**Kick-off: tote robot for narrow-aisle racking**

Our warehouse customers walk long distances to fetch single totes. They need a self-driving robot that takes totes from the racking, carries several on board and delivers them to a picking station. Plan for 300 robots a year.

**Load.** Totes are 600 x 400 mm, 100 to 400 mm high, up to 50 kg each. Most have flat lids, some are open, and their fronts share no common grip. One trip should bring six totes, 250 kg in all.

**Racking.** Aisles are 1,050 mm wide with shelves on both sides, from 550 mm to 2.7 m above the floor. Totes stand with the 600 mm side going into the shelf, front faces flush with its edge or up to 25 mm back. There is 70 mm between neighbours and 60 mm free behind.

**Building.** Dry and indoors. Nothing may pass above 3.8 m. The robot turns on the spot in cross aisles 2.2 m wide. The floor takes 1,000 kg per loaded robot and has dips of up to 5 mm. Position codes are stuck along the middle of each aisle.

**Pace.** Travel at 1.4 m/s, lifting at 0.45 m/s, 8 hours of work per charge, and 1.5 hours to recharge. The docks give 48 V at 40 A through two contacts 58 mm apart, 110 mm above the floor.

**Safety.** The aisles are closed to people during work, but service staff enter. They need stop controls at both ends. A raised load must stay up when power fails, and staff must then be able to lower it and push the robot away.

**Our shop.** We are sheet-metal workers and welders with an assembly hall. No mill here takes a part 3 m long, and edges on large sheets are broken by hand.

The designer's answer:

**Getting a tote from the side of the aisle to a place on board**

The aisle settles the layout. A tote comes out sideways, but a 900 mm wide robot has room to store totes only along its length. A picker that only reaches sideways would need a second transfer to storage. So I put the picker in front, turn it 90 degrees either way, and store totes behind the mast. The picker's corners lie 451 mm from its turning axis, so it sweeps 902 mm of the 1,050.

The tote must pass through the mast. A single central column blocks it, and one at the side carries the overhang in torsion. I use two columns with 660 mm between them.

For six totes I compare six single trays with three trays of two. Single trays for 400 mm totes need a pitch of about 460 mm. That fits the building, but puts the average load some 300 mm higher than 300 mm totes stacked in pairs. I choose three trays at a 700 mm pitch, each with a guard hoop. The picker slides the second tote on to the lid of the first and takes it off first. Under the next tray 648 mm is free, and the bed hands a tote over 5 mm high, so paired totes may be 310 mm high. Open totes can't be stacked, and that costs part of the brief.

**Reaching 1,150 mm from the middle of the aisle**

Half the aisle, a 600 mm tote and a 25 mm setback make 1,150 mm. With no grip on the front, I reach past both sides and hook the back. A single slide that fits the turning circle is about 620 mm long and would leave its guides before it got there. Two stages of 420 mm give 840 mm and put the fingers' inner faces 1,176 mm from the turning axis.

A toothed belt drives each middle stage. A return belt, clamped to the fixed wall and the inner arm, moves the arm twice as far. Stage and rail reach 57 mm past the tote's side, inside the 70 mm gap.

The 400 W motor gives 1.27 N m x 16 x 0.9 = 18.3 N m, or 718 N at the stages and 359 N at the tips. Pulling 50 kg over the tray's 4 mm stop takes about 210 N at a friction of 0.3 and 270 N at 0.4.

The fingers are 6 mm stainless plate, 10 mm wide. A keeper on the arm takes the pull, so the small gearhead only swings the finger. Half the pull at the very tip, 54 mm out, gives 9.7 N m, or 162 MPa.

The tote rides on eight 50 mm rollers, one of them motorised. A ninth on the carriage bridges the gap to the trays. Walls, stages and arms are laser-cut 6061 plate, because the lift carries them; the pads that push the tote are acetal.

**Turning the picker**

A crossed-roller ring carries the picker, and a 20-tooth pinion turns it through a 140-tooth gear. The 200 W drive gives 0.64 x 20 x 7 x 0.85 = 76 N m. Picker and tote have roughly 9 kg m² of inertia, so reaching 90 degrees/s in half a second takes 28 N m. The gear is C45 and the pinion 42CrMo4, both turned and hobbed. The ring's seat and the reducer's pilot are milled in one set-up after welding, which fixes the gears' centre distance. A slip ring in the bore keeps the cables from twisting.

**A 3.1 m mast without a 3 m mill**

A steel column would need a milled rail seat, which we can't make. An aluminium extrusion brings its seat from the die. Six hundred columns a year justify that die, and one section turned end for end serves both sides. An extrusion bows, so the groove is 4.5 mm wider than the rail on each side. The rail follows a straight row of screws whose holes are spotted through that same rail.

Picker and tote, 121 kg by estimate, hang 538 mm ahead of the rails. With the carriage that makes about 820 N m. Over blocks 180 mm apart each block sees 2.3 kN, against a rating near 26 kN. Each 50 x 200 mm column has 17.7 million mm⁴ of inertia, so the raised load bends the pair forward by about 1.3 mm, feet not counted.

Two rails are never quite parallel. The right blocks are screwed hard to the carriage, while the left cheek slides 2 mm either way on bronze bushes.

For the drive, a 25 mm screw of this length whips near 400 rev/min, and at a 20 mm lead it would need 1,350. I use two steel-cord belts on one cross shaft. The 1.2 kW motor gives 2.0 kN at 0.55 m/s; the loaded carriage weighs 181 kg, or 1.78 kN. That load puts 3.1 N m on the motor, and its brake holds 5. At the motor's peak a 20 mm cross shaft would see 157 MPa of bending and 67 MPa of torsion, before belt tension. A break could drop the carriage, so the shaft is 25 mm thick, which gives 80 and 34 MPa.

**Chassis and drive wheels**

The frame is welded S235 on a 15 mm floor plate. The carriage sinks into the front, so the drive wheels sit behind the mast's front face, 190 mm aft of the middle. Turning on the spot therefore sweeps 1,980 mm instead of about 1,640.

Four casters carry most of the loaded weight, and each drive wheel hangs on a sprung rocker. The spring (128 N/mm, compressed 15 mm) presses the tyre down with 1.5 kN. At the bottom of its 6 mm travel 1.0 kN remains. Two tyres at a friction of 0.5 then pull 1.0 kN; rolling and accelerating 850 kg at 0.5 m/s² takes about 0.6 kN. The motors give 0.9 kN continuously.

Sideways, 359 N of pull at the fingers, 3.05 m up, is 1,095 N m of tipping moment. The empty robot resists with 600 kg x 9.81 x 0.335 m = 1,970 N m.

**Trays, covers and small housings**

Each tray is a folded 2 mm pan on a 50 mm square tube and two 5 mm arms. With two 50 kg totes on it, 981 N, the arms see about 58 MPa at the root. The large covers are vacuum-formed ABS with 3 degrees of draft, which needs only simple forms at this volume. The button box and the antenna housing, which also diffuses the status lamp, are small enough to injection-mould. Cut edges that a hand meets are broken by 0.3 mm, which is handwork on the large sheets.

**Power, cables and stopping**

A 48 V, 46 Ah battery slides in from the rear. One cable for power and data rises inside the left column and reaches the carriage through a hanging chain. Stop buttons, bumpers and edges under the carriage take the torque off all five servo drives, which sets their brakes. With power off to the drives, a key and a held button release either the wheels or the lift. In the second case the shorted motor slows the descent. The button has a 24 V battery of its own, as a flat main battery would leave the brakes shut until a service charger came. Its 1.5 Ah give the button's full 3 A for half an hour, and it is tried at every service. The floor camera sits midway between the drive wheels, so the robot turns about the code it reads.

**Assembly and service**

The order is frame, running gear, lift drive, electrics, mast, carriage with picker, covers, then trays. The 2 mm shims at the trays and top beam leave room to slide them between the columns. The charge block comes off with the rear panel, which gives access to the battery.

**Check against the brief**

The model that follows has none of the changes asked for below. All of them hold up its release.

- Six totes, 250 kg: met for lidded totes up to 310 mm high. Missed for open or taller ones, which travel three at a time, 150 kg. Six single trays must replace the pairs; tipping under braking must then be worked out for the higher load.
- 50 kg a tote: met by the lift and arm forces above.
- Aisle: met, 902 of 1,050 mm over the fairings' screw heads.
- Reach into the shelf: met on a level floor, with 26 mm to spare. Behind the tote the arms' tips need about 15 of the 60 mm free. At the top shelf a 5 mm dip under one side's casters leans the picker by up to 19 mm, which leaves 7 mm for steering error. To be tested.
- Gap between totes: met on a level floor, with 13 mm to spare on either side of each arm. At the top shelf a 5 mm dip under the front casters moves the picker 12 mm along the aisle, which nearly uses that up, so there the need is missed. New sensors on the picker must find the tote's sides first, so that the wheels can correct; its code camera stands too close to see both. Where they sit has yet to be worked out. To be tested.
- Shelves from 550 to 2,700 mm: met; the bed runs from 370 to 3,000 mm.
- Height up to 3,800 mm: met, 3,370 mm, or 3,400 over a tall tote at the top.
- Cross aisle: met, 1,980 of 2,200 mm.
- Loaded mass: met by estimate, 850 of 1,000 kg. Three more trays at 12 kg and 7 kg more battery make it 893 kg.
- Floor dips of 5 mm: met, 6 mm of wheel travel.
- Speeds of 1.4 and 0.45 m/s: met, 1.62 m/s and 0.55 m/s. Travel is held to 0.5 m/s with the lift raised.
- Eight hours: missed once the battery has aged. 2,208 Wh at an average of 270 W is 8.2 h. To be tested; nothing is left for ageing. The battery must grow to 57 Ah to last at 80% of its capacity (270 x 8 / 0.8 / 48 = 56.3), or further if the test finds more than 270 W, and needs more room. The rear scanner looks out just over it, so its bay has yet to be laid out anew.
- Recharge: 46 Ah at 40 A is 1.15 h before taper. 57 Ah takes 1.43 h from empty, and 1.13 h after eight hours' work. To be tested.
- Dock contacts: met, two plates 58 mm apart and 110 mm above the floor.
- Stop controls at both ends: met at the rear, by the button on the hood. Missed at the front while the lift is down: the deck's button, 132 mm above the floor, then lies under the picker with 78 mm between them. It must move out to where a hand finds it.
- Load held without power: met, brake at 1.6 times the load.
- Lowering and pushing away after a power failure: with the arms home the brakes can be opened, also with a flat main battery, as the release button's own battery opens the brakes for half an hour. Missed with the arms out in the racking or over a tray, as their brake stays shut: the button must open that one too, so that staff can push them back. Rolling 850 kg takes about 0.17 kN, plus the gears' drag. Pushing force and lowering speed are to be tested.

Some weak spots remain. A jam that hangs the whole pull on one fingertip would bend the finger, at 323 MPa; it must become 8 mm thick, which gives 182 MPa. A break of the lift shaft could drop the carriage, and its 80 MPa of bending and 34 MPa of torsion leave out the belt tension and the keyways' notches, so its life must be worked out with both and needs a test. A brake that grips a lift rail must be added to catch the carriage. Only friction on the lid keeps an upper tote from sliding forward under braking, and pairs less than 347 mm high stand below the hoop. Such a tote could fall on someone; the single trays, each with its own stop, must end that. A stop gives way at 210 N, or 4.2 m/s² for 50 kg, and sooner under a slippery tote, so it must be tried with the wheels' brakes slammed on. The low rocker pivot still turns 76/140 of the braking force into lift, so tipping under braking must be worked out with it, for the present load too. A spare rail must be tried against its column's holes. The scanners only detect obstacles and have no safety rating, so the aisles must stay closed. As service staff do enter, all three scanners, including the one that watches the space under the carriage, must become safety-rated ones, which are larger. Their places, and the gaps that they look through, have yet to be laid out.

design.py (build123d, millimetres) builds the pieces and their assembly, and ends with product, the parts list, where each made piece names the folder of its shop programs. Its other words: bodies: what moves as one, the first standing still; joins: how the copies of a body hold; joints: a tree, each at 0 in the pose drawn; stops: copies that meet at the end of a range; couples: gears, screws, belts and cables; rolls: how it runs on the floor; springs: their two ends; cables: drawn only; order: each copy with the way it comes from, and how far; show: about six seconds of the product at work; along: threaded on before the wire is fixed; carries: the load of its use; yearly: how many are made in a year; spec: the ratings, loads, sizes and flows of such a product; drives: what moves each axis; tools: tool points with their payload. Part 1 of 6:

FILE: design.py
"""Case-handling tote robot: low chassis, twin mast, three trays with guard hoops, slewing picker with telescopic arms and roller bed."""
import functools
import math
from contextlib import contextmanager

from build123d import *


# Envelope. The picker end is -y; "right" is +x, the side with the stop button.
LENGTH, WIDTH, HEIGHT = 1600, 900, 3370
END_R, END_ANGLE, CORNER_R = 975, 25, 60
END_CENTRE = END_R - LENGTH / 2
BUMPER_T, BUMPER_Z, BUMPER_H, BUMPER_END = 18, 40, 36, 660
SIDES = (-1, 1)

# Welded frame
FLOOR_Z, FLOOR_T, PLATE = 30, 15, 10
FLOOR_TOP, JIG_HOLES = FLOOR_Z + FLOOR_T, [(375, -295), (300, 690)]
SILL_X, SILL_TOP, SILL_LOW, SILL_END, SILL_ARCH = 330, 215, 102, 700, (68, 166)
SCAN_GAP_Y, SCAN_GAP = 612, (180, 214)  # behind this y, frame and panels leave a gap for the rear scanner to look through
BULKHEAD_Y, BULKHEAD_TOP, BULKHEAD_HALF = 78, 270, 274
SADDLE_Y, SADDLE_T, RIB_Y = (10, 370), 15, (65, 350)
CARRIER_T, CARRIER_H, CARRIER_ANGLE, BUMPER_SCREWS, BUMPER_LEAD = 5, 30, 24, (-15, -5, 5, 15), -12
CARRIER_R = END_R - BUMPER_T
SKIRT_X, SKIRT_Y, SKIRT_W, SKIRT_H, SKIRT_T = 446, (-505, -44), 45, 30, 5
CASTER_X, CASTER_Y, CASTER_H, CASTER_D, CASTER_TRAIL, CASTER_BOLTS, CASTER_ROOM = 355, (-590, 560), 88, 65, 20, 80, 132
BRIDGE_SPAN, BRIDGE_W, BRIDGE_T, BRIDGE_R = 160, 130, 6, 8
BRIDGE_TOP = CASTER_H + BRIDGE_T
POST_D, UPRIGHT, UPRIGHT_ANGLE, UPRIGHT_AT, GUARD_SCREW_Z, PANEL_SCREWS, VENT_SCREWS = 16, 20, 19, (100, 340), 300, (95, 162), (245, 305)

# Drive wheels and rockers
AXLE_Y, WHEEL_D, WHEEL_W, WHEEL_X, WHEEL_RATIO, WHEEL_BOLTS = 190, 200, 50, 352, 20, 60
AXLE_Z = WHEEL_D / 2
ROCKER_X, ROCKER_T, ROCKER_R, ROCKER_SWING = 311, 15, 68, 2.5
REDUCER_D, REDUCER_FLANGE, REDUCER_BOLTS, HUB_FACE = 90, 130, 110, 51
PIVOT_Y, PIVOT_Z, PIVOT_D, BOSS_D, BOSS_L, BUSH_D, BUSH_L, BUSH_FLANGE, LUG_X = 330, 76, 20, 40, 73, 25, 22, 3, 240  # a low pivot limits how far the brakes jack the chassis up
PIVOT_X, LUG_TOP, PIN_LOCK = (LUG_X + PLATE + SILL_X) / 2, 25, (5, 12)
BUSH_BORE, PIN_D = PIVOT_D + 0.06, PIVOT_D - 0.06  # the bore closes to 20.02 when the bush is pressed in, and leaves 0.06 of play on the plated pin
SPRING_AT, SPRING_D, SPRING_WIRE, SPRING_COILS, SPRING_FITTED, SPRING_FREE = (285, 440), 48, 8, 5, 90, 105
SEAT_T, TAB_T, TAB_W = 5, 12, 56
TAB_Z = FLOOR_TOP + 2 * SEAT_T + SPRING_FITTED
STOP_D, STOP_L, ROCKER_STOP, ROCKER_STOP_HOLE = 16, 24, (385, 126), 22.5

# Covers
COVER_T, COVER_X, COVER_RIM, DRAFT = 3, 448, 77, 3
DECK_TOP, DECK_END, DECK_BEVEL = 110, -200, (24, 14)
WELL = [(315, -495, 50), (0, -612, 420)]
DECK_SCREWS = [(s * x, y) for s in SIDES for x, y in ((375, -440), (375, -260), (150, -700))] + [(268, -712)]  # the last post takes a blow on the stop button
DECK_STOP, DECK_BUTTON, BUTTON_HOLE, DECK_DISH = (305, -692), (352, -682), 22.5, (24, 4)
DISH_Z, RIM_NOTCH, DECK_NOTCH_Y, FAIRING_NOTCH_Y = DECK_TOP - DECK_DISH[1], (25, 8), -525, 490
FAIRING_X, FAIRING_TOP, FAIRING_END, SCANNER_SLOT = 382, 372, 702, (188, 264)
WHEEL_ARCH = [(-39, 135, 40), (37, 258, 35), (290, 258, 35), (452, 160, 30)]
FAIRING_POSTS, FAIRING_SPACER = [(-82, 140), (461, 182)], (165, 305)
WHEEL_COVER_Z, WHEEL_COVER_FIELD, WHEEL_COVER_BACK, WHEEL_COVER_POSTS = 47, 434, 424, [(35, 110), (385, 100)]
HOOD_Y, HOOD_RIM, HOOD_R, HOOD_ANGLE, HOOD_STOP = 312, 325, 967, 22, (300, 660)
SOCKET_AT, KEY_AT, RELEASE_AT, SOUNDER_AT = HOOD_FITTINGS = [(-HOOD_STOP[0], HOOD_STOP[1] - 50 * k) for k in range(4)]  # charging socket, key switch, brake release, sounder
PANEL_T, VENT_T, PANEL_TOP, PANEL_ANGLE = 3, 1.5, 335, 23
PANEL_R = CARRIER_R - CARRIER_T
PANEL_WINDOWS = [(0, 110, 114, 48)]  # angle, z, width, height
VENTS = [(s * a, 272, 8, 80) for s in SIDES for a in (2, 3.5, 5, 6.5, 8, 9.5, 11, 12.5, 14)]
GUARD_T, GUARD_SCREWS = 1.5, 150
PULLEY_GUARD_X, PULLEY_GUARD_W, PULLEY_GUARD_Z, PULLEY_GUARD_BACK, PULLEY_GUARD_SCREWS, BELT_SLOT = 302, 54, (185, 252), 196, (12, 200), (38, 11)

# Mast
COLUMN_X, COLUMN_W, COLUMN_Y, COLUMN_DEPTH = 330, 50, 90, 200
COLUMN_OUT, COLUMN_MID, COLUMN_BACK = COLUMN_X + COLUMN_W, COLUMN_X + COLUMN_W / 2, COLUMN_Y + COLUMN_DEPTH
INNER_WALL, OUTER_WALL, END_WALL, WEB = 10, 6, 12, 6
COLUMN_Z, COLUMN_TOP = SILL_TOP + SADDLE_T, HEIGHT - 6
FOOT_H, FOOT_L, FOOT_T, FOOT_PITCH, FOOT_ROWS, FOOT_BOLT, FOOT_DOWELS, DOWEL = 120, 80, 14, 18, (35, 100), (36, 12), (64, 68), (10, 24)
FOOT_BOLT_HOLE, FOOT_WASHER, DOWEL_SLOT = 13, 2, (14, DOWEL[0] + 0.02, 12)  # the rear foot may stand 1.5 off either way, as the extrusion's depth strays
SHIM_T, SHIM_W, SHIM_SCREWS, SEAT_DEPTH, SEAT_W = 2, 24, (205, 268), 1, 32  # shims, and the seats of rails and blocks
SPARE_ROWS, SPARE_HOLES = (610, 690, 1730), [(258, 2043), (258, 2151)]  # for other trays, and on the right column for a beacon
CAP_T, CAP_Z, CAP_WINDOW, BEAM_T, BEAM_Z, BEAM_END_T = 3, 3275, (310, 3343, 22), 3, 3260, 8
BEAM_PLAY = 1  # between the beam and each flange of the cap
CAP_ROWS = (3290, 3318)
CAP_SIDE_SCREWS = [(y, z) for y in (138, 172, 255) for z in CAP_ROWS if (y, z) != (138, CAP_ROWS[1])]
CAP_FACE_SCREWS = [(x, z) for x in (347, 366) for z in CAP_ROWS]
BEAM_SCREWS = [(y, z) for y in SHIM_SCREWS for z in (3290, 3335)]

# Lift: size 25 profile rails and AT10 x 20 belts, each of which bears its half of the motor's peak
LIFT_STROKE, LIFT_Y, LIFT_Z, IDLER_Z, LIFT_SHAFT, IDLER_SHAFT, LIFT_RATIO = 2630, 138, 210, CAP_ROWS[1], 25, 20, 20
LIFT_TEETH, LIFT_PITCH, LIFT_R, LIFT_BELT_T, LIFT_BELT_W, LIFT_BELT_X = 22, 10, 34, 2, 20, 309  # the belt's back, 2.2 when free, is drawn as its clamps squeeze it
RAIL_Z, RAIL_L, RAIL_W, RAIL_H, RAIL_PITCH = 258, 2980, 23, 22, 60
RAIL_BORES = {6: (7, 11), 3: (3.5, 6)}  # by screw: hole and counterbore of an HGR25 and of an MGN15 rail
RAIL_HOLES = range(20, RAIL_L, RAIL_PITCH)
BLOCK_Z, BLOCK_H, BLOCK_W, BLOCK_L, BLOCK_BOLTS = (335, 515), 40, 48, 84, 35
RAIL_X, BLOCK_THREAD = COLUMN_X + SEAT_DEPTH, 8  # an HGH25CA block is tapped M6, 8 deep
FLOAT_D, FLOAT_FLANGE = 12, (18, 3)  # the right blocks lead the carriage; the left cheek slides across on bushes, by a shim's thickness either way
BEARING_X, HOUSING_T, HOUSING_H, HOUSING_BOLTS, LIFT_CASE, LIFT_CASE_BOLTS = 250, 24, 80, 56, 100, 70
BEARING_SIZE, HOUSING_BORE = (20, 42, 12), 36  # 6004 in the idlers: bore, outside, width
SHAFT_BEARING, SHAFT_BORE = (25, 47, 12), 41  # 6005 on the lift shaft
SEAT_GRIP, LIFT_SEATS = 0.012, [sorted(s * (BEARING_X + HOUSING_T - x) for x in (0, SHAFT_BEARING[2])) for s in SIDES]  # k5 on the shaft, N7 in the bores
SEAT_R = (BEARING_SIZE[1] - SEAT_GRIP) / 2
LIFT_SHAFT_HALF, LIFT_HUB, LIFT_KEYS, FLOOR_CABLES = 313, 27, [(-297, 25), (0, 50), (297, 25)], (62, 70)
CLAMP_Z, CLAMP_L, CLAMP_T, CLAMP_W, CLAMP_BOLTS, CLAMP_SCREWS, CLAMP_REBATE = (400, 498), 72, 36, 38, (-13, 13), (-26, 0, 26), (LIFT_BELT_W + 0.5, LIFT_BELT_T)
CLAMP_SCREW_X, CLAMP_BOLT_DEPTH, TENSION_ROD_DEPTH, TENSION_ROD_L, TAKE_UP = 14, 28, 13, 200, 20
FLOOR_BUFFER, BUFFER_L, LIFT_OVERRUN, LOW_SWITCH = 20, 40, (10, 30), (-284, 130)  # free travel below and above the stroke
LEAD_HOLE, FLOOR_CABLE_HOLE = 12, 30
CHAIN_X, CHAIN_W, CHAIN_H, CHAIN_Y, CHAIN_LOOP_Z, CHAIN_TOP, CHAIN_END, CHAIN_PITCH = -360, 36, 25, (-72.5, 77.5), 432, 1900, 535, 36
CHAIN_HOOD_Z, HOOD_T, CHAIN_HOOD_SCREWS, CHAIN_HOOD_BACK, CABLE_HOLE, CABLE_ENTRY = 1943, 2, (110, 270), 315, 25, [(140, 335), (240, 335)]

# Trays and guard hoops
TRAY_Z, TRAY_Y, TRAY_END, TRAY_HALF, TRAY_T, TRAY_LIP, TRAY_TUBE, TRAY_PLATE = (485, 1185, 1885), 192, 792, 250, 2, 25, 50, 6
TRAY_BACK, TRAY_BACK_HALF, TRAY_GUIDE_T, TRAY_GUIDE = 772, 170, 3, [(243, 198), (210, 250, 12), (210, 770)]
# The tote drops behind the stop. Drawing 50 kg up its ramp takes 210 N at a friction of 0.3 and 270 N at 0.4, of the 359 N at the fingers.
TRAY_STOP, TRAY_STOP_H, TRAY_STOP_FOOT, TRAY_STOP_RAMP, TRAY_STOP_LEAD = (84, 60, 20), 4, 160, 12, 30
TRAY_TUBE_WALL, TRAY_ARM_T = 3, 5
TRAY_SCREWS = [(y, z) for y in SHIM_SCREWS for z in (-67, 33)]
HOOP_RISE, HOOP_KINK, HOOP_HALF, HOOP_H, HOOP_T, HOOP_PLATE = 372, (272, 330), 250, 50, 5, (238, 68, 184)
HOOP_SCREWS = [(HOOP_PLATE[0], z) for z in (-75, -45, 45, 75)]
BOX_Y, BOX_Z, BOX_SIZE, BOX_EARS = 222, 1435, (90, 96, 34), (54, 116)
ANTENNA_Z, ANTENNA_SIZE, ANTENNA_SCREWS = 1665, (44, 314, 26), (135, 90)
WELL_ROOT, WELL_MOUTH = 1.5, 3  # rounds where a screw well meets the antenna housing's face, inside and outside
BOX_CABLES = (BOX_Z - 32, ANTENNA_Z - 115)

# Carriage and slew
CHEEK_T, CHEEK_BOTTOM, CHEEK_TOP, CHEEK_NOSE = 12, FLOOR_TOP + BUFFER_L + LIFT_OVERRUN[0], 490, -495
CHEEK_OUT = COLUMN_X - BLOCK_H
CHEEK_IN, CHEEK_MID = CHEEK_OUT - CHEEK_T, CHEEK_OUT - CHEEK_T / 2
HORN_Y, HORN_TOP, CHEEK_PAD = (LIFT_Y - 80, LIFT_Y + 32), BEAM_Z - BUFFER_L - LIFT_OVERRUN[1] - LIFT_STROKE, LIFT_Y - 26
TOP_BUFFER, TOP_CABLE, SWITCH_TAB = (281, 150), (238, HORN_TOP + LIFT_STROKE + 5), (24, 5, 184)  # the top switch looks at the horn from behind
SLEW_Y, SLEW_RANGE, TABLE_Z, TABLE_TUBE, TABLE_TUBES = -400, 90, 144, 40, (-70, 70, 280)
TABLE_T, RING_RECESS, SLEW_PILOT, PILOT_PLAY = 12, 2, 40, 0.08
TABLE_TOP = TABLE_Z + TABLE_T
RING_Z = TABLE_TOP - RING_RECESS
RING_BORE, RING_D, RING_H, RING_SPLIT, RING_BOLTS = 115, 240, 28, 178, (139, 217)
MODULE, GEAR_TEETH, PINION_TEETH, GEAR_FACE, BACKLASH, SLEW_RATIO, SLEW_CASE, SLEW_CASE_BOLTS, SLEW_SHAFT = 2, 140, 20, 16, 0.15, 20, 66, 50, 14
PINION_V, PINION_Z, PINION_H = MODULE * (GEAR_TEETH + PINION_TEETH) / 2, 173, 30
DOG_R, DOG_STOP_ANGLE, SLEW_HOME_ANGLE, SLEW_DRIVER, TABLE_CABLES = 170, 102, 40, (-200, 185), [(-85, 228), (-180, -15)]
TABLE_TUBE_WALL, TABLE_HOLE, SLEW_HOME_PROUD, SLEW_STOP, CHAIN_BRACKET_T, TRANSFER_Y = 4, 44, 28, (20, 45), 5, 84
SLEW_BUFFER_BORE, SLEW_BUFFER_D = SLEW_STOP[0] - 0.5, 40  # a bush is stretched over each stop, and cushions the dog just past the end of the range
GEAR_GUARD_R, GEAR_GUARD_T, GEAR_GUARD_H, GEAR_GUARD_ANGLE, PINION_GUARD = 146, 2, 51, 166, (35, 142, 197)
CHAIN_BRACKET_SCREWS, CHAIN_SCREWS = [(24, 460), (46, 460)], (20, 56)
EDGE_Y, EDGE_W, EDGE_H, EDGE_RAIL, EDGE_SCREWS = (-485, -15), 15, 25, 3, (-420, -235, -50)  # a safety edge under each cheek
SLIP_Z, SLIP_D, SLIP_L, SLIP_BOLTS, SLIP_LEADS = TABLE_Z - TABLE_TUBE, 56, 100, 40, (34, 12)  # slip ring in the slew bore; its leads leave so far out and up
SLIP_SHAFT, SLIP_FLATS, SLIP_TOP, SLIP_STRAP, YOKE_SIZE, YOKE_SCREWS, YOKE_PLAY = 32, 26, 236, (60, 160, 6), (168, 36, 3), 76, 0.1

# Picker: x across, v along it from BED_Y (+v is the mouth), z as it stands lowest
BED_Y = -370
SLEW_V = SLEW_Y - BED_Y
BASE_Z, BED_Z, PICKER_TOP, LID_RIM, LID_T, LID_BAY = 210, 370, 515, 503, 3, (214, -310)
BASE_TOP, LID_SEAM = BASE_Z + PLATE, (240, -300, 300)
BASE_SWING = 420  # the base's corners turn inside the front scanner's roof, also with the lift on its buffers
SHROUD = [(142, -405), (273, -372), (330, -335), (330, 270), (277, 326)]
SHROUD_Z, SHROUD_H = 361.5, 281
SHROUD_T, SHROUD_SCREWS, NOSE_SCREWS = 2, [(v, z) for v in (-215, 215) for z in (251, 472)], [(x, z) for x in (-115, 115) for z in (260, 465)]
WALL_X, WALL_V, WALL_FEET, LID_SCREWS = 263, (-345, 325), (-250, -85, 85, 250), (-250, 0, 230)
END_T, END_SCREWS, END_SWITCH = 8, (250, 370, 480), (0, 430)
ROLLERS, DRIVEN_ROLLER, ROLLER_D, ROLLER_PITCH, ROLLER_HALF, ROLLER_LANES, ROLLER_BELT_R = 8, 3, 50, 86, 218, (194, 208), 21.5
BED_MID, BED_X, BED_T, BED_TOP, BED_HALF, BED_FOOT, BED_FOOT_HALF = 31, 221, 3, 396, 318, 30, 240
ROLLER_V, ROLLER_Z = [BED_MID + ROLLER_PITCH * (k - (ROLLERS - 1) / 2) for k in range(ROLLERS)], BED_Z - ROLLER_D / 2
BED_SCREWS, GUIDE_SCREWS = ([BED_MID + v for v in row] for row in ((-215, -45, 45, 215), (-180, 0, 180)))
GUIDE_Z, GUIDE_W, GUIDE_H, GUIDE_HALF = 386, 15, 20, 243
MOUTH_CELL_V, REAR_CELL = 337, (-40, GUIDE_Z)
HAND_OVER = TRAY_STOP_H + 1  # the bed stands so far over a tray's floor

# Telescopic arms: size 15 miniature rails, AT10 x 16 drive belts and AT5 x 10 return belts
ARM_STROKE, ARM_X, ARM_T, ARM_V, ARM_Z = 420, 213, 8, (-318, 301), (399, 497)
STAGE_X, STAGE_V, STAGE_Z, TAIL_V = 242, (-332, 332), (410, 468), (-270, -230)
SLIDE_Z, SLIDE_L, SLIDE_H, SLIDE_BOLTS, SLIDE_HOLES = 452, 640, 16, 25, range(-300, 300, 80)  # a screw in every second hole
SLIDE_W, SLIDE_THREAD, SLIDE_WASHER, SLIDE_SUNK = 15, 4, 0.5, 1.5  # an MGN15H block is tapped M3, 4 deep; on a washer or sunk
STAGE_RELIEF = (180, 215)  # from here on the stage ends at its rails' lower edge, and the finger's motor passes under it
WALL_BLOCKS, ARM_BLOCKS = (145, 290), (-285, -145)
ARM_SHAFT, ARM_SHAFT_V, ARM_SHAFT_Z, ARM_IDLER_V, ARM_CASE, ARM_CASE_BOLTS, ARM_CASE_X, ARM_RATIO = 12, -305, 255, 295, 70, 50, -70, 16
ARM_SHAFT_HALF, ARM_KEYS = 268, [(-248, 20), (ARM_CASE_X, 32), (248, 20)]
ARM_SEAT = 23.99  # M7 for an F6901 bearing, 12 x 24 x 6
ARM_TEETH, ARM_PITCH, ARM_R, ARM_BELT_T, ARM_BELT_W = 16, 10, 24.5, 2, 16  # the cords of either belt bear the motor's whole peak, 2.2 kN
RETURN_PITCH, RETURN_BELT_T, RETURN_BELT_W = 5, 1.5, 10  # each takes a quarter of it
RETURN_TEETH, RETURN_R, RETURN_V, RETURN_Z, RETURN_CLAMPS = 15, 11.5, (-317.5, 317.5), 483, (-270, 262)
RETURN_THROW, SHEAVE_V, SHEAVE_Z, SHEAVE_R, SHEAVE_STAND = 1, -292, 370, 35, 4.5
SHEAVE_X, SHEAVE_GUARD_SCREWS = STAGE_X - PLATE / 2 - SHEAVE_STAND, [(-308, 419), (SHEAVE_V, 419)]
LEAD_CLAMPS, LEAD_CLAMP_EAR = (-235, 290), 10
PAD_T, PAD_SIZE, PAD_SCREWS, GRIP_T, TAIL_STOP_Z = 8, (60, 25), (40, 18), 6, 325
SHOE_V, SHOE_SIZE, SHOE_GRIP_SCREWS, SHOE_SCREWS = -215, (120, 30), (60, 23), [sum(TAIL_V) / 2 + s * 10 for s in SIDES]  # six teeth hold each end of a belt
TAIL_Z = ARM_SHAFT_Z + ARM_R + ARM_BELT_T + PAD_T
TIE_SCREWS, PUSH_SCREWS, PUSH_PAD_X, PUSH_PAD = (419, 441), (418, 462), 140, (70, 50, 12)
FINGER_X, FINGER_Z, FINGER_T, FINGER_L, FINGER_SHAFT, MOUNT_T, MOUNT_SCREWS, FINGER_BOLTS = 225, 430, 6, 66, 6, 5, (22, 56), 17
FINGER_PLAY, FINGER_FLAT, KEEPER_SCREWS = 0.5, 2.5, (-26.5, -18)
KEEPER_V = ARM_V[1] + MOUNT_T + FINGER_T + FINGER_PLAY

# Electrics: each unit's middle and its body (x, y, z), on two feet along y
SHELF_T, SHELF_Y, SHELF_SCREWS, SHELF_HOLE, SHELF_HOLE_D = 5, 400, (420, 515), (285, 590), 44
SHELF_TOP = SILL_TOP + SHELF_T
BATTERY_Y, BATTERY_Z, BATTERY_SIZE, BATTERY_PLUG = 605, 80, (480, 250, 108), (-10, 70)
SKID_X, SKID_SIZE, SKID_SCREW, RUNNER_T = 150, (40, 296, 16), 137, 15
DRIVER_AT, DRIVER_SIZE = [(-130, 490), (0, 490), (130, 490)], (60, 130, 70)
CONTROLLER_AT, CONTROLLER_SIZE = (-255, 490), (130, 130, 55)
RELAY_AT, RELAY_SIZE = (215, 497), (70, 150, 70)
RESISTOR_AT, RESISTOR_SIZE = (65, 490), (40, 130, 20)
CONVERTER_AT, CONVERTER_SIZE = (-220, 650), (130, 76, 36)
CONTACTOR_AT, CONTACTOR_SIZE = [(145, 650), (75, 650)], (56, 56, 66)
PRECHARGE_AT, PRECHARGE_SIZE = (22, 650), (22, 50, 16)
FUSE_AT, FUSE_SIZE = (212, 650), (50, 70, 32)
CHARGE_RELAY_AT, CHARGE_RELAY_SIZE = (268, 665), (36, 44, 40)
TERMINAL_AT, JUNCTION_AT, TERMINAL_SIZE = (-65, 490), (-250, -15), (30, 100, 32)
RELEASE_BATTERY_AT, RELEASE_BATTERY_SIZE = (-309, 640), (40, 80, 70)
MAIN_SWITCH_AT, MAIN_SWITCH_SIZE, KNOB_D = (281, 448), (56, 64, 66), 44
CAMERA_SIZE, CODE_CAMERA_AT, CODE_CAMERA_SIZE = (70, 70, 50), (0, 295), (70, 44, 44)
SMALL_DRIVER_SIZE, ARM_DRIVER_AT, ROLLER_CARD_AT, ROLLER_CARD_SIZE = (76, 110, 32), (110, -160), (-150, 60), (60, 90, 24)
BOARD_T, BOARD_SIZE, BOARD_HOLES, BOARD_LIFT, POWER_BOARD_AT, IO_BOARD_AT = 1.6, (130, 90), (120, 80), 10, (-70, 650), (0, 165)
POWER_SOCKETS = {"supply": (-52, 0), "controller": (-42, -33), "drivers": (-18, -33), "carriage": (14, -33), "relay": (52, 0)}
PICKER_SOCKETS = {"supply": (-5, -35), "rollers": (-40, -35), "home": (35, -35), "camera": (0, 36), "right finger": (42, 28), "left finger": (-42, 28), "mouth photocell": (54, 0), "rear photocell": (-54, 0),
                  "arm driver": (54, -19)}
CHARGE_Y, CHARGE_SIZE, CHARGE_Z, CHARGE_SCREW_ANGLE, CHARGE_PLATES, CHARGE_PLATE_SCREWS = 762, (110, 24, 44), 110, 4, 29, 11
SENSOR_HOLE, SENSOR_L, PHOTOCELL_L, PHOTOCELL_PROUD, PANEL_DEPTH = 12.5, 46, 30, 6, 26
SCANNER_SIZE, SCANNER_SCREWS, SCANNER_POSTS, SCANNER_ROOF, ROOF_LIP, SCANNER_CABLE, BRACKET_T = (50, 50, 64), (10, 16), (-45, -90), 200, (36, 18), (-42, -7), 4
# Two scanners look out over their corners, so that the 270 degrees of each take in one end and one flank. The rear one hangs head down, so that both scan at 200 or lower.
FRONT_SCANNER, REAR_SCANNER = Pos(-370, -673, 120) * Rot(0, 0, 135), Pos(418, 650, 254) * Rot(0, 0, -45) * Rot(0, 180, 0)
REAR_SCANNER_SCREWS, REAR_BRACKET_Y = [(552, 205), (576, 205)], 540
# A third one on the bulkhead looks forward, just over the deck, at all that the carriage comes down on
WELL_SCANNER, WELL_CABLE = Pos(0, BULKHEAD_Y - SCANNER_SIZE[1] / 2, 81) * Rot(0, 0, 180), (40, 96)

X, Y, Z = Vector(1, 0, 0), Vector(0, 1, 0), Vector(0, 0, 1)
PITCH = {3: 0.5, 4: 0.7, 5: 0.8, 6: 1, 8: 1.25, 10: 1.5, 12: 1, 22: 1}  # M12 and M22 are the fine threads of sensors and buttons
KEYS = {12: (4, 2.5, 1.8), 14: (5, 3, 2.3), 25: (8, 4, 3.3)}  # DIN 6885 by shaft: width, depth in the shaft, depth in the hub
CLEAR = {3: 3.4, 4: 4.5, 5: 5.5, 6: 6.6, 8: 9, 10: 11}
STEEL, SHEET, SHAFT, ALLOY, BENT_ALLOY = "mild steel S235", "steel DC01", "steel C45", "aluminium 6061-T6", "aluminium 5052-H32"
BLACK, DARK, SILVER, GREY, ZINC = "#202022 paint", "#4a4b4d paint", "#cfd0d2 paint", "#b4b5b8 plastic", "zinc steel"
EDGE_BREAK, FLOOR_CORNER = 0.3, 3  # on cut edges that a hand meets, and the round at the floor plate's corners
PIECES, MAKERS, HOLES, AS_CUT, BUILDING = {}, {}, {}, {}, []


# ---------------------------------------------------------------- sketches and features

def turns(points, closed):
    """Each corner of a path as (point, radius, way in, way out)."""
    spots = [Vector(p[0], p[1]) for p in points]
    ways = [(b - a).normalized() for a, b in zip(spots, spots[1:] + spots[:1])]
    if not closed:
        ways[-1] = ways[-2]
    return [(spot, p[2] if len(p) > 2 else 0, ways[k - 1] if k or closed else ways[0], ways[k]) for k, (spot, p) in enumerate(zip(spots, points))]


def inset(points, by, closed=True):
    """The path moved to its left, by one distance or by one for each edge; its corners keep their centres."""
    by, moved = list(by) if isinstance(by, (list, tuple)) else [by] * len(points), []
    for k, (spot, r, a, b) in enumerate(turns(points, closed)):
        turn = a.cross(b).Z
        spot += (b * by[k - 1] - a * by[k]) / turn if abs(turn) > 1e-9 else Z.cross(b) * by[k]
        moved.append((spot.X, spot.Y, r and max(r - math.copysign(1, turn) * (by[k - 1] + by[k]) / 2, 1)))
    return moved


def outline(points):
    """A face from corners (x, y) or (x, y, radius)."""
    arcs = []
    for spot, r, a, b in turns(points, True):
        half = math.radians(a.get_angle(b)) / 2
        run = r * math.tan(half)
        arcs.append((spot - a * run, spot + (b - a).normalized() * r * (1 / math.cos(half) - 1), spot + b * run) if run > 1e-6 else (spot, spot))
    edges = []
    for arc, following in zip(arcs, arcs[1:] + arcs[:1]):
        if len(arc) == 3:
            edges.append(Edge.make_three_point_arc(*arc))
        if (following[0] - arc[-1]).length > 1e-6:
            edges.append(Edge.make_line(arc[-1], following[0]))
    face = Face(Wire(edges))
    return face if face.normal_at().Z > 0 else -face


def band(points, thickness):
    """The section of a bent sheet: it lies to the left of the path."""
    return outline([*points, *inset(points, thickness, closed=False)[::-1]])


def both_sides(half):
    """The corners on the +x side, followed by their mirror images."""
    return [*half, *[(-x, *rest) for x, *rest in half[::-1] if x]]


def chassis_plan(by=0):
    """The chassis seen from above, moved in from the bumpers' faces."""
    apex = END_R / math.cos(math.radians(END_ANGLE)) - END_CENTRE
    corner = apex - WIDTH / 2 * math.tan(math.radians(END_ANGLE))
    return inset(both_sides([(0, -apex, END_R), (WIDTH / 2, -corner, CORNER_R), (WIDTH / 2, corner, CORNER_R), (0, apex, END_R)]), by)


def at(x=0, y=0, z=0, axis=Z, across=None):
    """A place with its z along axis; if that lies level, its y points up."""
    return Plane((x, y, z), x_dir=across or (X if abs(axis.Z) > 0.999 else Z.cross(axis)), z_dir=axis).location


def circle_of(d, count, start=0):
    return [(d / 2 * math.cos(a := math.radians(start + 360 * k / count)), d / 2 * math.sin(a)) for k in range(count)]


def square_of(a, b=None):
    return [(i * a / 2, j * (b or a) / 2) for i in SIDES for j in SIDES]


def radial(angle):
    """The way out of the rear arc at that angle from the middle."""
    return Vector(math.sin(math.radians(angle)), math.cos(math.radians(angle)))


def block(x0, x1, y0, y1, z0, z1, mode=Mode.ADD):
    with Locations(((x0 + x1) / 2, (y0 + y1) / 2, (z0 + z1) / 2)):
        Box(abs(x1 - x0), abs(y1 - y0), abs(z1 - z0), mode=mode)


def rod(d, start, end, place=Location(), mode=Mode.ADD):
    with Locations(place * Pos(0, 0, (start + end) / 2)):
        Cylinder(d / 2, abs(end - start), mode=mode)


def turned(profile, mode=Mode.ADD):
    """Revolves corners (radius, z) about z."""
    revolve(Plane.XZ * outline(profile), Axis.Z, mode=mode)


def pierce(d, points):
    """Round holes in the sketch at hand."""
    with Locations(*points):
        Circle(d / 2, mode=Mode.SUBTRACT)


def drill(d, points, along, depth, blind=False, thread=False, ream=False, sink=0):
    """Holes from mouths on a face. A thread is drawn at its major diameter; a blind one goes on as its core drill."""
    core = d - PITCH[d] if thread else d
    bottom = depth + 3 * PITCH[d] if thread and blind else depth
    wall = [(sink / 2, -0.5), (sink / 2, 0), (d / 2, (sink - d) / 2)] if sink else [(d / 2, -0.5)]
    if not blind:
        wall += [(d / 2, depth + 0.5), (0, depth + 0.5)]
    else:
        wall += [(d / 2, depth), *([(core / 2, depth), (core / 2, bottom)] if thread else []), (0, bottom + 0.3 * core)]
    cutter = Solid.revolve(Plane.XZ * outline([(0, -0.5), *wall]), 360, Axis.Z)
    add([at(*p, along) * cutter for p in points], mode=Mode.SUBTRACT)
    for p in points:
        HOLES[BUILDING[-1]].append(dict(at=Vector(p), along=along, d=d, core=core, depth=depth, bottom=bottom, blind=blind, thread=thread, ream=ream, sink=sink))
        if thread:
            list_thread(False, d, Vector(p), Vector(p) + along * depth)


def tap(d, points, along, depth, blind=False):
    drill(d, points, along, depth, blind, thread=True)


def break_edges(sheet, thickness, holes=False):
    """Breaks the cut edges on both faces of the sheet at hand; those of its round holes only if they stay open to a hand."""
    AS_CUT[BUILDING[-1]] = sheet.part
    cuts = sheet.faces().filter_by(lambda face: 2 * face.area < thickness * sum(edge.length for edge in face.edges()))
    rims = set(cuts.edges())
    chamfer(sheet.edges().filter_by(lambda edge: edge in rims and abs(edge.length - thickness) > 0.05 and (holes or not edge.is_closed)), EDGE_BREAK)


def list_thread(male, d, start, end):
    """Enters a bought unit's thread."""
    entry = PIECES[BUILDING[-1]]
    if "bought" in entry:
        entry.setdefault("threads", []).append({"male": male, "d": d, "pitch": PITCH[d], "from": list(start), "to": list(end)})


def stud(d, start, end):
    rod(d, start, end)
    list_thread(True, d, Z * start, Z * end)


def piece(name, **entry):
    """Enters a piece in the parts list; its shape is built once."""
    def enter(build):
        @functools.cache
        @functools.wraps(build)
        def maker():
            BUILDING.append(name)
            shape = build()
            BUILDING.pop()
            return shape
        PIECES[name], MAKERS[name], HOLES[name], maker.title = entry, maker, [], name
        return maker
    return enter


def made(name, material, finish, **more):
    return piece(name, folder=name.lower().replace(" ", "_"), material=material, finish=finish, **more)


def bought(name, what, grams, finish, material="steel", **more):
    return piece(name, bought=what, grams=grams, finish=finish, material=material, **more)


def skin(points, plane, height, bevels, bevel_depth, wall, blend=8):
    """A formed cover's body, from plane up to its face at height: drafted walls, a bevel for each edge, blended. With wall: the room inside it."""
    bevels = bevels if isinstance(bevels, list) else [bevels] * len(points)
    lean, slopes = math.tan(math.radians(DRAFT)), [b / bevel_depth for b in bevels]
    shoulder = height - bevel_depth - wall * sum(s * math.tan(math.atan(s) / 2) for s in slopes) / sum(slopes)
    side = (height - bevel_depth) * lean
    levels = [(0, wall), (shoulder, wall + shoulder * lean), (height - wall, [side + (bevel_depth - wall) * s + wall * math.hypot(1, s) for s in slopes])]
    body = Solid.make_loft([(Pos(0, 0, z) * outline(inset(points, by))).outer_wire() for z, by in levels], ruled=True)
    level_edges = [e for e in body.edges() if e.bounding_box().size.Z < 1e-3 and e.center().Z > 1]
    return body.fillet(blend - wall, level_edges).transform_shape(plane.reverse_transform)


def dent(a, b, half, depth, face, wall):
    """A hollow in a cover's level face, from a to b, with round ends and sides at 45 degrees. With wall: its underside."""
    a, b, foot = Vector(a), Vector(b), half + wall * math.tan(math.pi / 8)
    rim = lambda r, z: (at(*((a + b) / 2 + Z * z), Z, (b - a).normalized()) * outline([(x, y, r) for x, y in both_sides([((b - a).length / 2 + r, -r), ((b - a).length / 2 + r, r)])])).outer_wire()
    return Solid.make_loft([rim(foot, face - depth - wall), rim(foot + depth + wall + 1, face + 1)], ruled=True)


def rim_notch(side, y):
    """An arch in the rim of the cover at hand: a hole whose middle lies just over the rim."""
    drill(RIM_NOTCH[0], [(side * COVER_X, y, COVER_RIM + RIM_NOTCH[1])], X * -side, 16)


def ring_sector(inner, thickness, angle):
    """The section of a strip rolled about z, angle to each side of +y."""
    a, b = ([radial(k * angle) * r for k in (-1, 0, 1)] for r in (inner, inner + thickness))
    return Face(Wire([Edge.make_three_point_arc(*a), Edge.make_line(a[2], b[2]), Edge.make_three_point_arc(*b[::-1]), Edge.make_line(b[0], a[0])]))


def foot_screws(place, size):
    """Where the two feet of a boxed unit are screwed down."""
    return [(place[0], place[1] + s * (size[1] / 2 + 8)) for s in SIDES]


def board_screws(place):
    return [(place[0] + x, place[1] + y) for x, y in square_of(*BOARD_HOLES)]


# ---------------------------------------------------------------- welded frame

@made("Floor plate", STEEL, BLACK)
def make_floor_plate():
    with BuildPart() as floor:
        with BuildSketch():
            add(outline(chassis_plan(BUMPER_T)))
            for s in SIDES:
                with Locations(*[(s * (CASTER_X + 100), y) for y in CASTER_Y]):
                    SlotCenterToCenter(200, CASTER_ROOM, mode=Mode.SUBTRACT)
                with Locations((s * (ROCKER_X + 85), AXLE_Y)):
                    RectangleRounded(200, WHEEL_D + 16, 12, mode=Mode.SUBTRACT)
                with Locations((s * (ROCKER_X - 20), AXLE_Y)):
                    RectangleRounded(120, 90, 12, mode=Mode.SUBTRACT)
            for by in (-FLOOR_CORNER, FLOOR_CORNER):  # rounds the corners that the cut-outs leave
                offset(amount=by)
            pierce(50, [(0, AXLE_Y)])
            pierce(20, [(s * x, y) for s in SIDES for x, y in JIG_HOLES])
        extrude(amount=FLOOR_T)
        break_edges(floor, FLOOR_T)
        tap(8, [(s * CHEEK_MID, FLOOR_BUFFER, FLOOR_T) for s in SIDES], -Z, FLOOR_T)
        tap(4, [(*p, FLOOR_T) for p in foot_screws((0, AXLE_Y), CAMERA_SIZE)], -Z, 8, blind=True)
    return floor.part


@made("Sill", STEEL, BLACK)
def make_sill():
    front, (gate, gate_end), (arch, crown) = CASTER_Y[0] + BRIDGE_SPAN / 2, (CASTER_Y[1] + s * BRIDGE_SPAN / 2 for s in SIDES), SILL_ARCH
    with BuildPart() as sill:
        extrude(Plane.YZ * outline([(front, FLOOR_TOP), (AXLE_Y - arch, FLOOR_TOP), (AXLE_Y - arch, crown, 50), (AXLE_Y + arch, crown, 50), (AXLE_Y + arch, FLOOR_TOP),
                                    (gate, FLOOR_TOP), (gate, BRIDGE_TOP, 8), (gate_end, BRIDGE_TOP, 8), (gate_end, FLOOR_TOP), (SILL_END, FLOOR_TOP),
                                    (SILL_END, SCAN_GAP[0], 8), (SCAN_GAP_Y, SCAN_GAP[0], 12), (SCAN_GAP_Y, SILL_TOP, 4), (0, SILL_TOP, 40),
                                    (-110, 165, 60), (DECK_END + 15, SILL_LOW, 40), (front, SILL_LOW, 6)]), PLATE / 2, both=True)
        drill(PIVOT_D, [(PLATE / 2, PIVOT_Y, PIVOT_Z)], -X, PLATE, ream=True)
        drill(CLEAR[8], [(PLATE / 2, *ROCKER_STOP)], -X, PLATE)
        tap(5, [(PLATE / 2, *p) for p in REAR_SCANNER_SCREWS], -X, PLATE)
        tap(5, [(0, y, SILL_TOP) for y in SHELF_SCREWS], -Z, 10, blind=True)
    return sill.part


def bulkhead_bolts():
    return [(s * (BEARING_X + HOUSING_T / 2), LIFT_Z + k * HOUSING_BOLTS / 2) for s in SIDES for k in SIDES] + [(x, LIFT_Z + z) for x, z in square_of(LIFT_CASE_BOLTS)]


def pulley_guard_screws(x=0):
    return [(x + s * PULLEY_GUARD_SCREWS[0], PULLEY_GUARD_SCREWS[1]) for s in SIDES]


@made("Bulkhead", STEEL, BLACK)
def make_bulkhead():
    with BuildPart() as bulkhead:
        with BuildSketch(Plane.XZ):
            add(outline(both_sides([(SILL_X, FLOOR_TOP), (SILL_X, SILL_TOP), (BULKHEAD_HALF, SILL_TOP, 3), (BULKHEAD_HALF, BULKHEAD_TOP, 3)])))
            pierce(FLOOR_CABLE_HOLE, [(s * FLOOR_CABLES[0], FLOOR_CABLES[1]) for s in SIDES])
        extrude(amount=-PLATE)
        drill(CLEAR[8], [(x, 0, z) for x, z in bulkhead_bolts()], Y, PLATE)
        tap(5, [(x, 0, z) for s in SIDES for x, z in pulley_guard_screws(s * PULLEY_GUARD_X)], Y, PLATE)
        drill(SENSOR_HOLE, [(LOW_SWITCH[0], 0, LOW_SWITCH[1])], Y, PLATE)
        drill(CLEAR[4], [(s * SCANNER_SCREWS[0], 0, WELL_SCANNER.position.Z + SCANNER_SCREWS[1]) for s in SIDES], Y, PLATE)
        drill(LEAD_HOLE, [(WELL_CABLE[0], 0, WELL_CABLE[1])], Y, PLATE)
        tap(5, [(s * GUARD_SCREWS, PLATE / 2, BULKHEAD_TOP) for s in SIDES], -Z, 10, blind=True)
    return bulkhead.part


def foot_rows(out):
    """The two y that lie so far from the column's ends."""
    return COLUMN_Y - out, COLUMN_BACK + out


SADDLE_DOWELS = [y - sum(SADDLE_Y) / 2 for y in foot_rows(FOOT_DOWELS[0])]


@made("Saddle", STEEL, BLACK)
def make_saddle():
    """Both saddles are faced in one plane after welding. The front dowel's hole places the column; the rear dowel's slot only sets its heading."""
    (front, rear), (long, wide, deep) = SADDLE_DOWELS, DOWEL_SLOT
    with BuildPart() as saddle:
        Box(COLUMN_W, SADDLE_Y[1] - SADDLE_Y[0], SADDLE_T)
        tap(10, [(s * FOOT_BOLT[1], y - sum(SADDLE_Y) / 2, SADDLE_T / 2) for s in SIDES for y in foot_rows(FOOT_BOLT[0])], -Z, SADDLE_T)
        drill(DOWEL[0], [(0, front, SADDLE_T / 2)], -Z, SADDLE_T, ream=True)
        with BuildSketch(Pos(0, rear, SADDLE_T / 2)):
            SlotOverall(long, wide, rotation=90)
        extrude(amount=-deep, mode=Mode.SUBTRACT)
    return saddle.part


@made("Tower rib", STEEL, BLACK)
def make_tower_rib():
    with BuildPart() as rib:
        Box(COLUMN_W - PLATE, PLATE, SILL_TOP - FLOOR_TOP)
    return rib.part


@made("Pivot lug", STEEL, BLACK)
def make_pivot_lug():
    """A set screw keeps the pin from turning, so that only the bushes run."""
    rise = PIVOT_Z - FLOOR_TOP
    with BuildPart() as lug:
        extrude(Plane.YZ * outline(both_sides([(45, -rise), (22, LUG_TOP, 18)])), PLATE / 2, both=True)
        tap(PIN_LOCK[0], [(0, 0, LUG_TOP)], -Z, LUG_TOP - PIVOT_D / 2)
        drill(PIVOT_D, [(PLATE / 2, 0, 0)], -X, PLATE, ream=True)
    return lug.part


@made("Battery runner", STEEL, BLACK)
def make_battery_runner():
    """The battery slides in from the rear, until its skid lies under the hook."""
    end, hook = SKID_SIZE[1] / 2, BATTERY_Z + SKID_SIZE[2] + 0.5
    with BuildPart() as runner:
        extrude(Plane.YZ * outline([(-end - 18, FLOOR_TOP), (end, FLOOR_TOP), (end, BATTERY_Z, 3), (-end, BATTERY_Z), (-end, hook), (16 - end, hook, 4), (16 - end, hook + 16, 4), (-end - 18, hook + 16, 8)]), RUNNER_T / 2, both=True)
        tap(8, [(0, SKID_SCREW, BATTERY_Z)], -Z, 17, blind=True)
    return runner.part


@made("Caster bridge", STEEL, BLACK)
def make_caster_bridge():
    top, bend = BRIDGE_TOP - FLOOR_TOP, BRIDGE_R + BRIDGE_T
    with BuildPart() as bridge:
        extrude(Plane.YZ * band(both_sides([(BRIDGE_SPAN / 2, 0), (BRIDGE_SPAN / 2, top, bend)]), BRIDGE_T), BRIDGE_W / 2, both=True)
        tap(6, [(x, y, top) for x, y in square_of(CASTER_BOLTS)], -Z, BRIDGE_T)
    return bridge.part


@made("Bumper carrier", STEEL, BLACK)
def make_bumper_carrier():
    with BuildPart() as carrier:
        extrude(ring_sector(PANEL_R, CARRIER_T, CARRIER_ANGLE), CARRIER_H, dir=Z)
        for angle in BUMPER_SCREWS:
            drill(CLEAR[5], [radial(angle) * CARRIER_R + Z * CARRIER_H / 2], -radial(angle), CARRIER_T)
        drill(8, [radial(BUMPER_LEAD) * CARRIER_R + Z * CARRIER_H / 2], -radial(BUMPER_LEAD), CARRIER_T)
    return carrier.part


@made("Skirt", STEEL, DARK)
def make_skirt():
    with BuildPart() as skirt:
        extrude(Plane.XZ * band([(0, SKIRT_H), (0, 0), (SKIRT_W, 0)], SKIRT_T), (SKIRT_Y[1] - SKIRT_Y[0]) / 2, both=True)
    return skirt.part


def post(length):
    with BuildPart() as pillar:
        rod(POST_D, 0, length)
        tap(5, [(0, 0, length)], -Z, min(length, 13), blind=length > 20)
    return pillar.part


@made("Deck post", STEEL, BLACK)
def make_deck_post():
    return post(DECK_TOP - COVER_T - FLOOR_TOP)


@made("Scanner post", STEEL, BLACK)
def make_scanner_post():
    return post(DECK_TOP - COVER_T - BRIDGE_TOP)


@made("Fairing post", STEEL, BLACK)
def make_fairing_post():
    return post(COVER_X - COVER_T - SILL_X - PLATE)


@made("Wheel cover post", STEEL, BLACK)
def make_wheel_cover_post():
    return post(WHEEL_COVER_FIELD - COVER_T - SILL_X - PLATE)


def square_post(foot, top, side_screws, ends):
    """ends: 1 for a thread in its top, -1 for one in its foot."""
    height = top - foot
    with BuildPart() as pillar:
        Box(UPRIGHT, UPRIGHT, height, align=(Align.CENTER, Align.CENTER, Align.MIN))
        for end in ends:
            tap(5, [(0, 0, height * (end > 0))], Z * -end, 12, blind=True)
        tap(5, [(UPRIGHT / 2, 0, z - foot) for z in side_screws], -X, 12, blind=True)
    return pillar.part


@made("Upright", STEEL, BLACK)
def make_upright():
    return square_post(FLOOR_TOP, FAIRING_TOP - COVER_T, [GUARD_SCREW_Z], [1])


@made("Panel post", STEEL, BLACK)
def make_panel_post():
    return square_post(FLOOR_TOP, SCAN_GAP[0], PANEL_SCREWS, [])


@made("Hood post", STEEL, BLACK)
def make_hood_post():
    return square_post(SHELF_TOP, FAIRING_TOP - COVER_T, VENT_SCREWS, SIDES)


# ---------------------------------------------------------------- rockers

@made("Rocker", STEEL, BLACK)
def make_rocker():
    """About its pivot."""
    axle, rise, tail, tab = AXLE_Y - PIVOT_Y, AXLE_Z - PIVOT_Z, SPRING_AT[1] - PIVOT_Y + TAB_W / 2 + 2, TAB_Z - PIVOT_Z
    with BuildPart() as rocker:
        with BuildSketch(Plane.YZ):
            add(outline([(axle, rise - 60), (-70, -28, 80), (14, -28, 28), (75, 14, 40), (110, tab - 10, 20), (tail, tab - 10, 6), (tail, tab + 22, 6), (60, tab + 22, 80), (-30, rise + 50, 80), (axle, rise + 60)]))
            with Locations((axle, rise)):
                Circle(ROCKER_R)
            pierce(REDUCER_D + 0.4, [(axle, rise)])
            pierce(BOSS_D + 0.2, [(0, 0)])
            pierce(ROCKER_STOP_HOLE, [(ROCKER_STOP[0] - PIVOT_Y, ROCKER_STOP[1] - PIVOT_Z)])
        extrude(amount=ROCKER_T / 2, both=True)
        break_edges(rocker, ROCKER_T)
        drill(CLEAR[8], [(ROCKER_T / 2, axle + y, rise + z) for y, z in circle_of(REDUCER_BOLTS, 6)], -X, ROCKER_T)
    return rocker.part


@made("Rocker boss", STEEL, BLACK)
def make_rocker_boss():
    with BuildPart() as boss:
        Cylinder(BOSS_D / 2, BOSS_L)
        drill(BUSH_D, [(0, 0, BOSS_L / 2)], -Z, BOSS_L, ream=True)
    return boss.part


@made("Spring tab", STEEL, BLACK)
def make_spring_tab():
    with BuildPart() as tab:
        block(-TAB_W / 2, TAB_W / 2, -TAB_W / 2, TAB_W / 2, 0, TAB_T)
    return tab.part


SPRING_SEAT = [(0, 0), (SPRING_D / 2, 0), (SPRING_D / 2, SEAT_T), (15, SEAT_T), (15, SEAT_T + 9), (13, SEAT_T + 11), (0, SEAT_T + 11)]
BUSH = [(BUSH_BORE / 2, -BUSH_FLANGE), (17, -BUSH_FLANGE), (17, 0), (BUSH_D / 2 + 0.025, 0), (BUSH_D / 2 + 0.025, BUSH_L - 0.6), (BUSH_D / 2 - 0.5, BUSH_L), (BUSH_BORE / 2 + 0.5, BUSH_L), (BUSH_BORE / 2, BUSH_L - 0.5)]
PIVOT_L = SILL_X + PLATE - LUG_X + 0.2
PIVOT_PIN = [(0, -5), (13.5, -5), (14, -4.5), (14, 0), (PIN_D / 2, 0), (PIN_D / 2, PIVOT_L - 1), (PIVOT_D / 2 - 1, PIVOT_L), (0, PIVOT_L)]


@made("Spring seat", STEEL, BLACK)
def make_spring_seat():
    with BuildPart() as seat:
        turned(SPRING_SEAT)
    return seat.part


@made("Rocker bush", "phosphor bronze", "bronze")
def make_rocker_bush():
    with BuildPart() as bush:
        turned(BUSH)
    return bush.part

@made("Pivot pin", SHAFT, "nickel")
def make_pivot_pin():
    with BuildPart() as pin:
        turned(PIVOT_PIN)
        tap(8, [(0, 0, PIVOT_L)], -Z, 18, blind=True)
    return pin.part


@made("Stop pin", SHAFT, ZINC)
def make_stop_pin():
    with BuildPart() as pin:
        rod(STOP_D, 0, STOP_L)
        tap(8, [(0, 0, 0)], Z, STOP_L)
    return pin.part


@made("Rocker spring", "spring steel", "#1f4fa0 paint")
def make_rocker_spring():
    with BuildPart() as spring:
        rod(SPRING_D, 0, SPRING_FITTED)
        rod(SPRING_D - 2 * SPRING_WIRE, 0, SPRING_FITTED, mode=Mode.SUBTRACT)
    return spring.part


# ---------------------------------------------------------------- sheet work of the chassis

def rolled_panel(thickness, low, high, windows, holes):
    """holes: (angle, z) of its M5 screws."""
    with BuildPart() as panel:
        extrude(Pos(0, 0, low) * ring_sector(PANEL_R, thickness, PANEL_ANGLE), high - low, dir=Z)
        for angle, z, width, height in windows:
            extrude(at(*(radial(angle) * PANEL_R + Z * z), radial(angle)) * outline([(x, y, 3) for x, y in both_sides([(width / 2, -height / 2), (width / 2, height / 2)])]), 6, both=True, mode=Mode.SUBTRACT)
        for angle, z in holes:
            drill(CLEAR[5], [radial(angle) * (PANEL_R + thickness) + Z * z], -radial(angle), thickness)
        break_edges(panel, thickness)
    return panel.part


PANEL_HOLES, VENT_HOLES = ([(s * UPRIGHT_ANGLE, z) for s in SIDES for z in rows] for rows in (PANEL_SCREWS, VENT_SCREWS))
CHARGE_HOLES = [(s * CHARGE_SCREW_ANGLE, CHARGE_Z) for s in SIDES]


@made("Rear panel", SHEET, "#b4b5b8 paint")
def make_rear_panel():
    """It carries the charge block, so that both come off together and the battery slides out."""
    return rolled_panel(PANEL_T, COVER_RIM, SCAN_GAP[0], PANEL_WINDOWS, PANEL_HOLES + CHARGE_HOLES)


@made("Vent panel", SHEET, "#b4b5b8 paint")
def make_vent_panel():
    return rolled_panel(VENT_T, SCAN_GAP[1], PANEL_TOP, VENTS, VENT_HOLES)


@made("Drive guard", SHEET, BLACK)
def make_drive_guard():
    back = UPRIGHT_AT[1] - UPRIGHT / 2
    with BuildPart() as guard:
        extrude(Plane.YZ * band([(BULKHEAD_Y - 3, BULKHEAD_TOP), (back, BULKHEAD_TOP, 2 * GUARD_T), (back, PANEL_TOP)], GUARD_T), BULKHEAD_HALF - 6, both=True)
        drill(CLEAR[5], [(s * GUARD_SCREWS, BULKHEAD_Y + PLATE / 2, BULKHEAD_TOP) for s in SIDES], Z, GUARD_T)
        drill(CLEAR[5], [(s * UPRIGHT_AT[0], back, GUARD_SCREW_Z) for s in SIDES], -Y, GUARD_T)
    return guard.part


@made("Pulley guard", SHEET, BLACK)
def make_pulley_guard():
    """A hood over a lift pulley and both its nips."""
    (low, top), front = PULLEY_GUARD_Z, BULKHEAD_Y - GUARD_T
    with BuildPart() as guard:
        extrude(Plane.YZ * band([(PULLEY_GUARD_BACK, low), (PULLEY_GUARD_BACK, top, 2 * GUARD_T), (front, top, 2 * GUARD_T), (front, low)], GUARD_T), PULLEY_GUARD_W / 2, both=True)
        with BuildSketch(Plane.XY.offset(top)):
            with Locations(*[(0, LIFT_Y + s * LIFT_R) for s in SIDES]):
                RectangleRounded(*BELT_SLOT, 2)
        extrude(amount=-GUARD_T, mode=Mode.SUBTRACT)
        drill(CLEAR[5], [(x, front, z) for x, z in pulley_guard_screws()], Y, GUARD_T)
    return guard.part


SHELF_UNITS = {"left driver": (DRIVER_AT[0], DRIVER_SIZE), "lift driver": (DRIVER_AT[1], DRIVER_SIZE), "right driver": (DRIVER_AT[2], DRIVER_SIZE), "controller": (CONTROLLER_AT, CONTROLLER_SIZE),
               "relay": (RELAY_AT, RELAY_SIZE), "resistor": (RESISTOR_AT, RESISTOR_SIZE), "converter": (CONVERTER_AT, CONVERTER_SIZE), "first contactor": (CONTACTOR_AT[0], CONTACTOR_SIZE),
               "second contactor": (CONTACTOR_AT[1], CONTACTOR_SIZE), "precharge": (PRECHARGE_AT, PRECHARGE_SIZE), "fuse": (FUSE_AT, FUSE_SIZE), "charge relay": (CHARGE_RELAY_AT, CHARGE_RELAY_SIZE),
               "terminal": (TERMINAL_AT, TERMINAL_SIZE), "release battery": (RELEASE_BATTERY_AT, RELEASE_BATTERY_SIZE), "main switch": (MAIN_SWITCH_AT, MAIN_SWITCH_SIZE)}
FRONT_POSTS = [Vector(s * UPRIGHT_AT[0], UPRIGHT_AT[1]) for s in SIDES]
REAR_POSTS = [(radial(s * UPRIGHT_ANGLE) * (PANEL_R - UPRIGHT / 2 - 0.06) - Y * END_CENTRE, radial(s * UPRIGHT_ANGLE)) for s in SIDES]  # middle, and the way that the tapped side faces
HOOD_SCREWS = [(p.X, p.Y, FAIRING_TOP) for p in FRONT_POSTS + [p for p, _ in REAR_POSTS]]


@made("Electronics plate", BENT_ALLOY, "aluminium")
def make_electronics_plate():
    edge, notch, step = SILL_X + 16, SILL_X + 7, REAR_BRACKET_Y - 8
    with BuildPart() as plate:
        with BuildSketch():
            add(outline(both_sides([(edge, SHELF_Y, 6), (edge, step, 3), (notch, step, 3), (notch, LENGTH)])))
            with Locations((0, -END_CENTRE)):
                Circle(PANEL_R - 0.5, mode=Mode.INTERSECT)
            pierce(CLEAR[5], [(s * (SILL_X + PLATE / 2), y) for s in SIDES for y in SHELF_SCREWS] + [p for p, _ in REAR_POSTS])
            pierce(SHELF_HOLE_D, [SHELF_HOLE])
            pierce(14, [(s * SKID_X, BATTERY_Y + SKID_SCREW) for s in SIDES])  # over the battery's screws
        extrude(amount=SHELF_T)
        tap(4, [(*p, SHELF_T) for unit in SHELF_UNITS.values() for p in foot_screws(*unit)], -Z, SHELF_T)
        tap(3, [(*p, SHELF_T) for p in board_screws(POWER_BOARD_AT)], -Z, SHELF_T)
    return plate.part


def on_scanner(scanner, x, y, z=0):
    """A point given from the middle of a scanner's base, with y the way it looks."""
    return (scanner * Pos(x, y, z)).position


def on_deck(x, y, z=DECK_TOP):
    """The same for the front scanner, at a height over the floor."""
    return on_scanner(FRONT_SCANNER, x, y, z - FRONT_SCANNER.position.Z)


SCANNER_BACK = -SCANNER_SIZE[1] / 2


@made("Scanner roof", STEEL, BLACK)
def make_scanner_roof():
    """About the scanner's axis. Its waist lies in the scanner's blind quarter."""
    t, (across, up), base = BRACKET_T, SCANNER_SCREWS, FRONT_SCANNER.position.Z
    with BuildPart() as roof:
        extrude(Plane.YZ * band([(SCANNER_POSTS[1] - 12, DECK_TOP), (SCANNER_BACK, DECK_TOP, 2 * t), (SCANNER_BACK, SCANNER_ROOF - t, t), (ROOF_LIP[0], SCANNER_ROOF - t, t), (ROOF_LIP[0], SCANNER_ROOF - ROOF_LIP[1])], t), 30, both=True)
        for s in SIDES:
            block(s * (-SCANNER_BACK - 2), s * WIDTH, SCANNER_BACK - t, SCANNER_BACK, base + 26, base + SCANNER_SIZE[2], Mode.SUBTRACT)
        drill(CLEAR[5], [(0, y, DECK_TOP) for y in SCANNER_POSTS], Z, t)
        drill(CLEAR[4], [(s * across, SCANNER_BACK, base + up) for s in SIDES], -Y, t)
    return roof.part


@made("Scanner bracket", STEEL, BLACK)
def make_scanner_bracket():
    """It reaches the sill through the scanner's blind quarter."""
    t, sill, low, top = BRACKET_T, SILL_X + PLATE, REAR_SCANNER_SCREWS[0][1] - 9, REAR_SCANNER.position.Z
    tip, knee = (on_scanner(REAR_SCANNER, x, SCANNER_BACK) for x in (-20, 25))
    with BuildPart() as bracket:
        extrude(Pos(0, 0, low) * band([(tip.X, tip.Y), (knee.X, knee.Y, 2 * t), (sill, knee.Y - knee.X + sill, 2 * t), (sill, REAR_BRACKET_Y)], t), top - low)
        drill(CLEAR[5], [(sill, *p) for p in REAR_SCANNER_SCREWS], X, t)
        drill(CLEAR[4], [on_scanner(REAR_SCANNER, s * SCANNER_SCREWS[0], SCANNER_BACK, SCANNER_SCREWS[1]) for s in SIDES], -REAR_SCANNER.y_axis.direction, t)
    return bracket.part
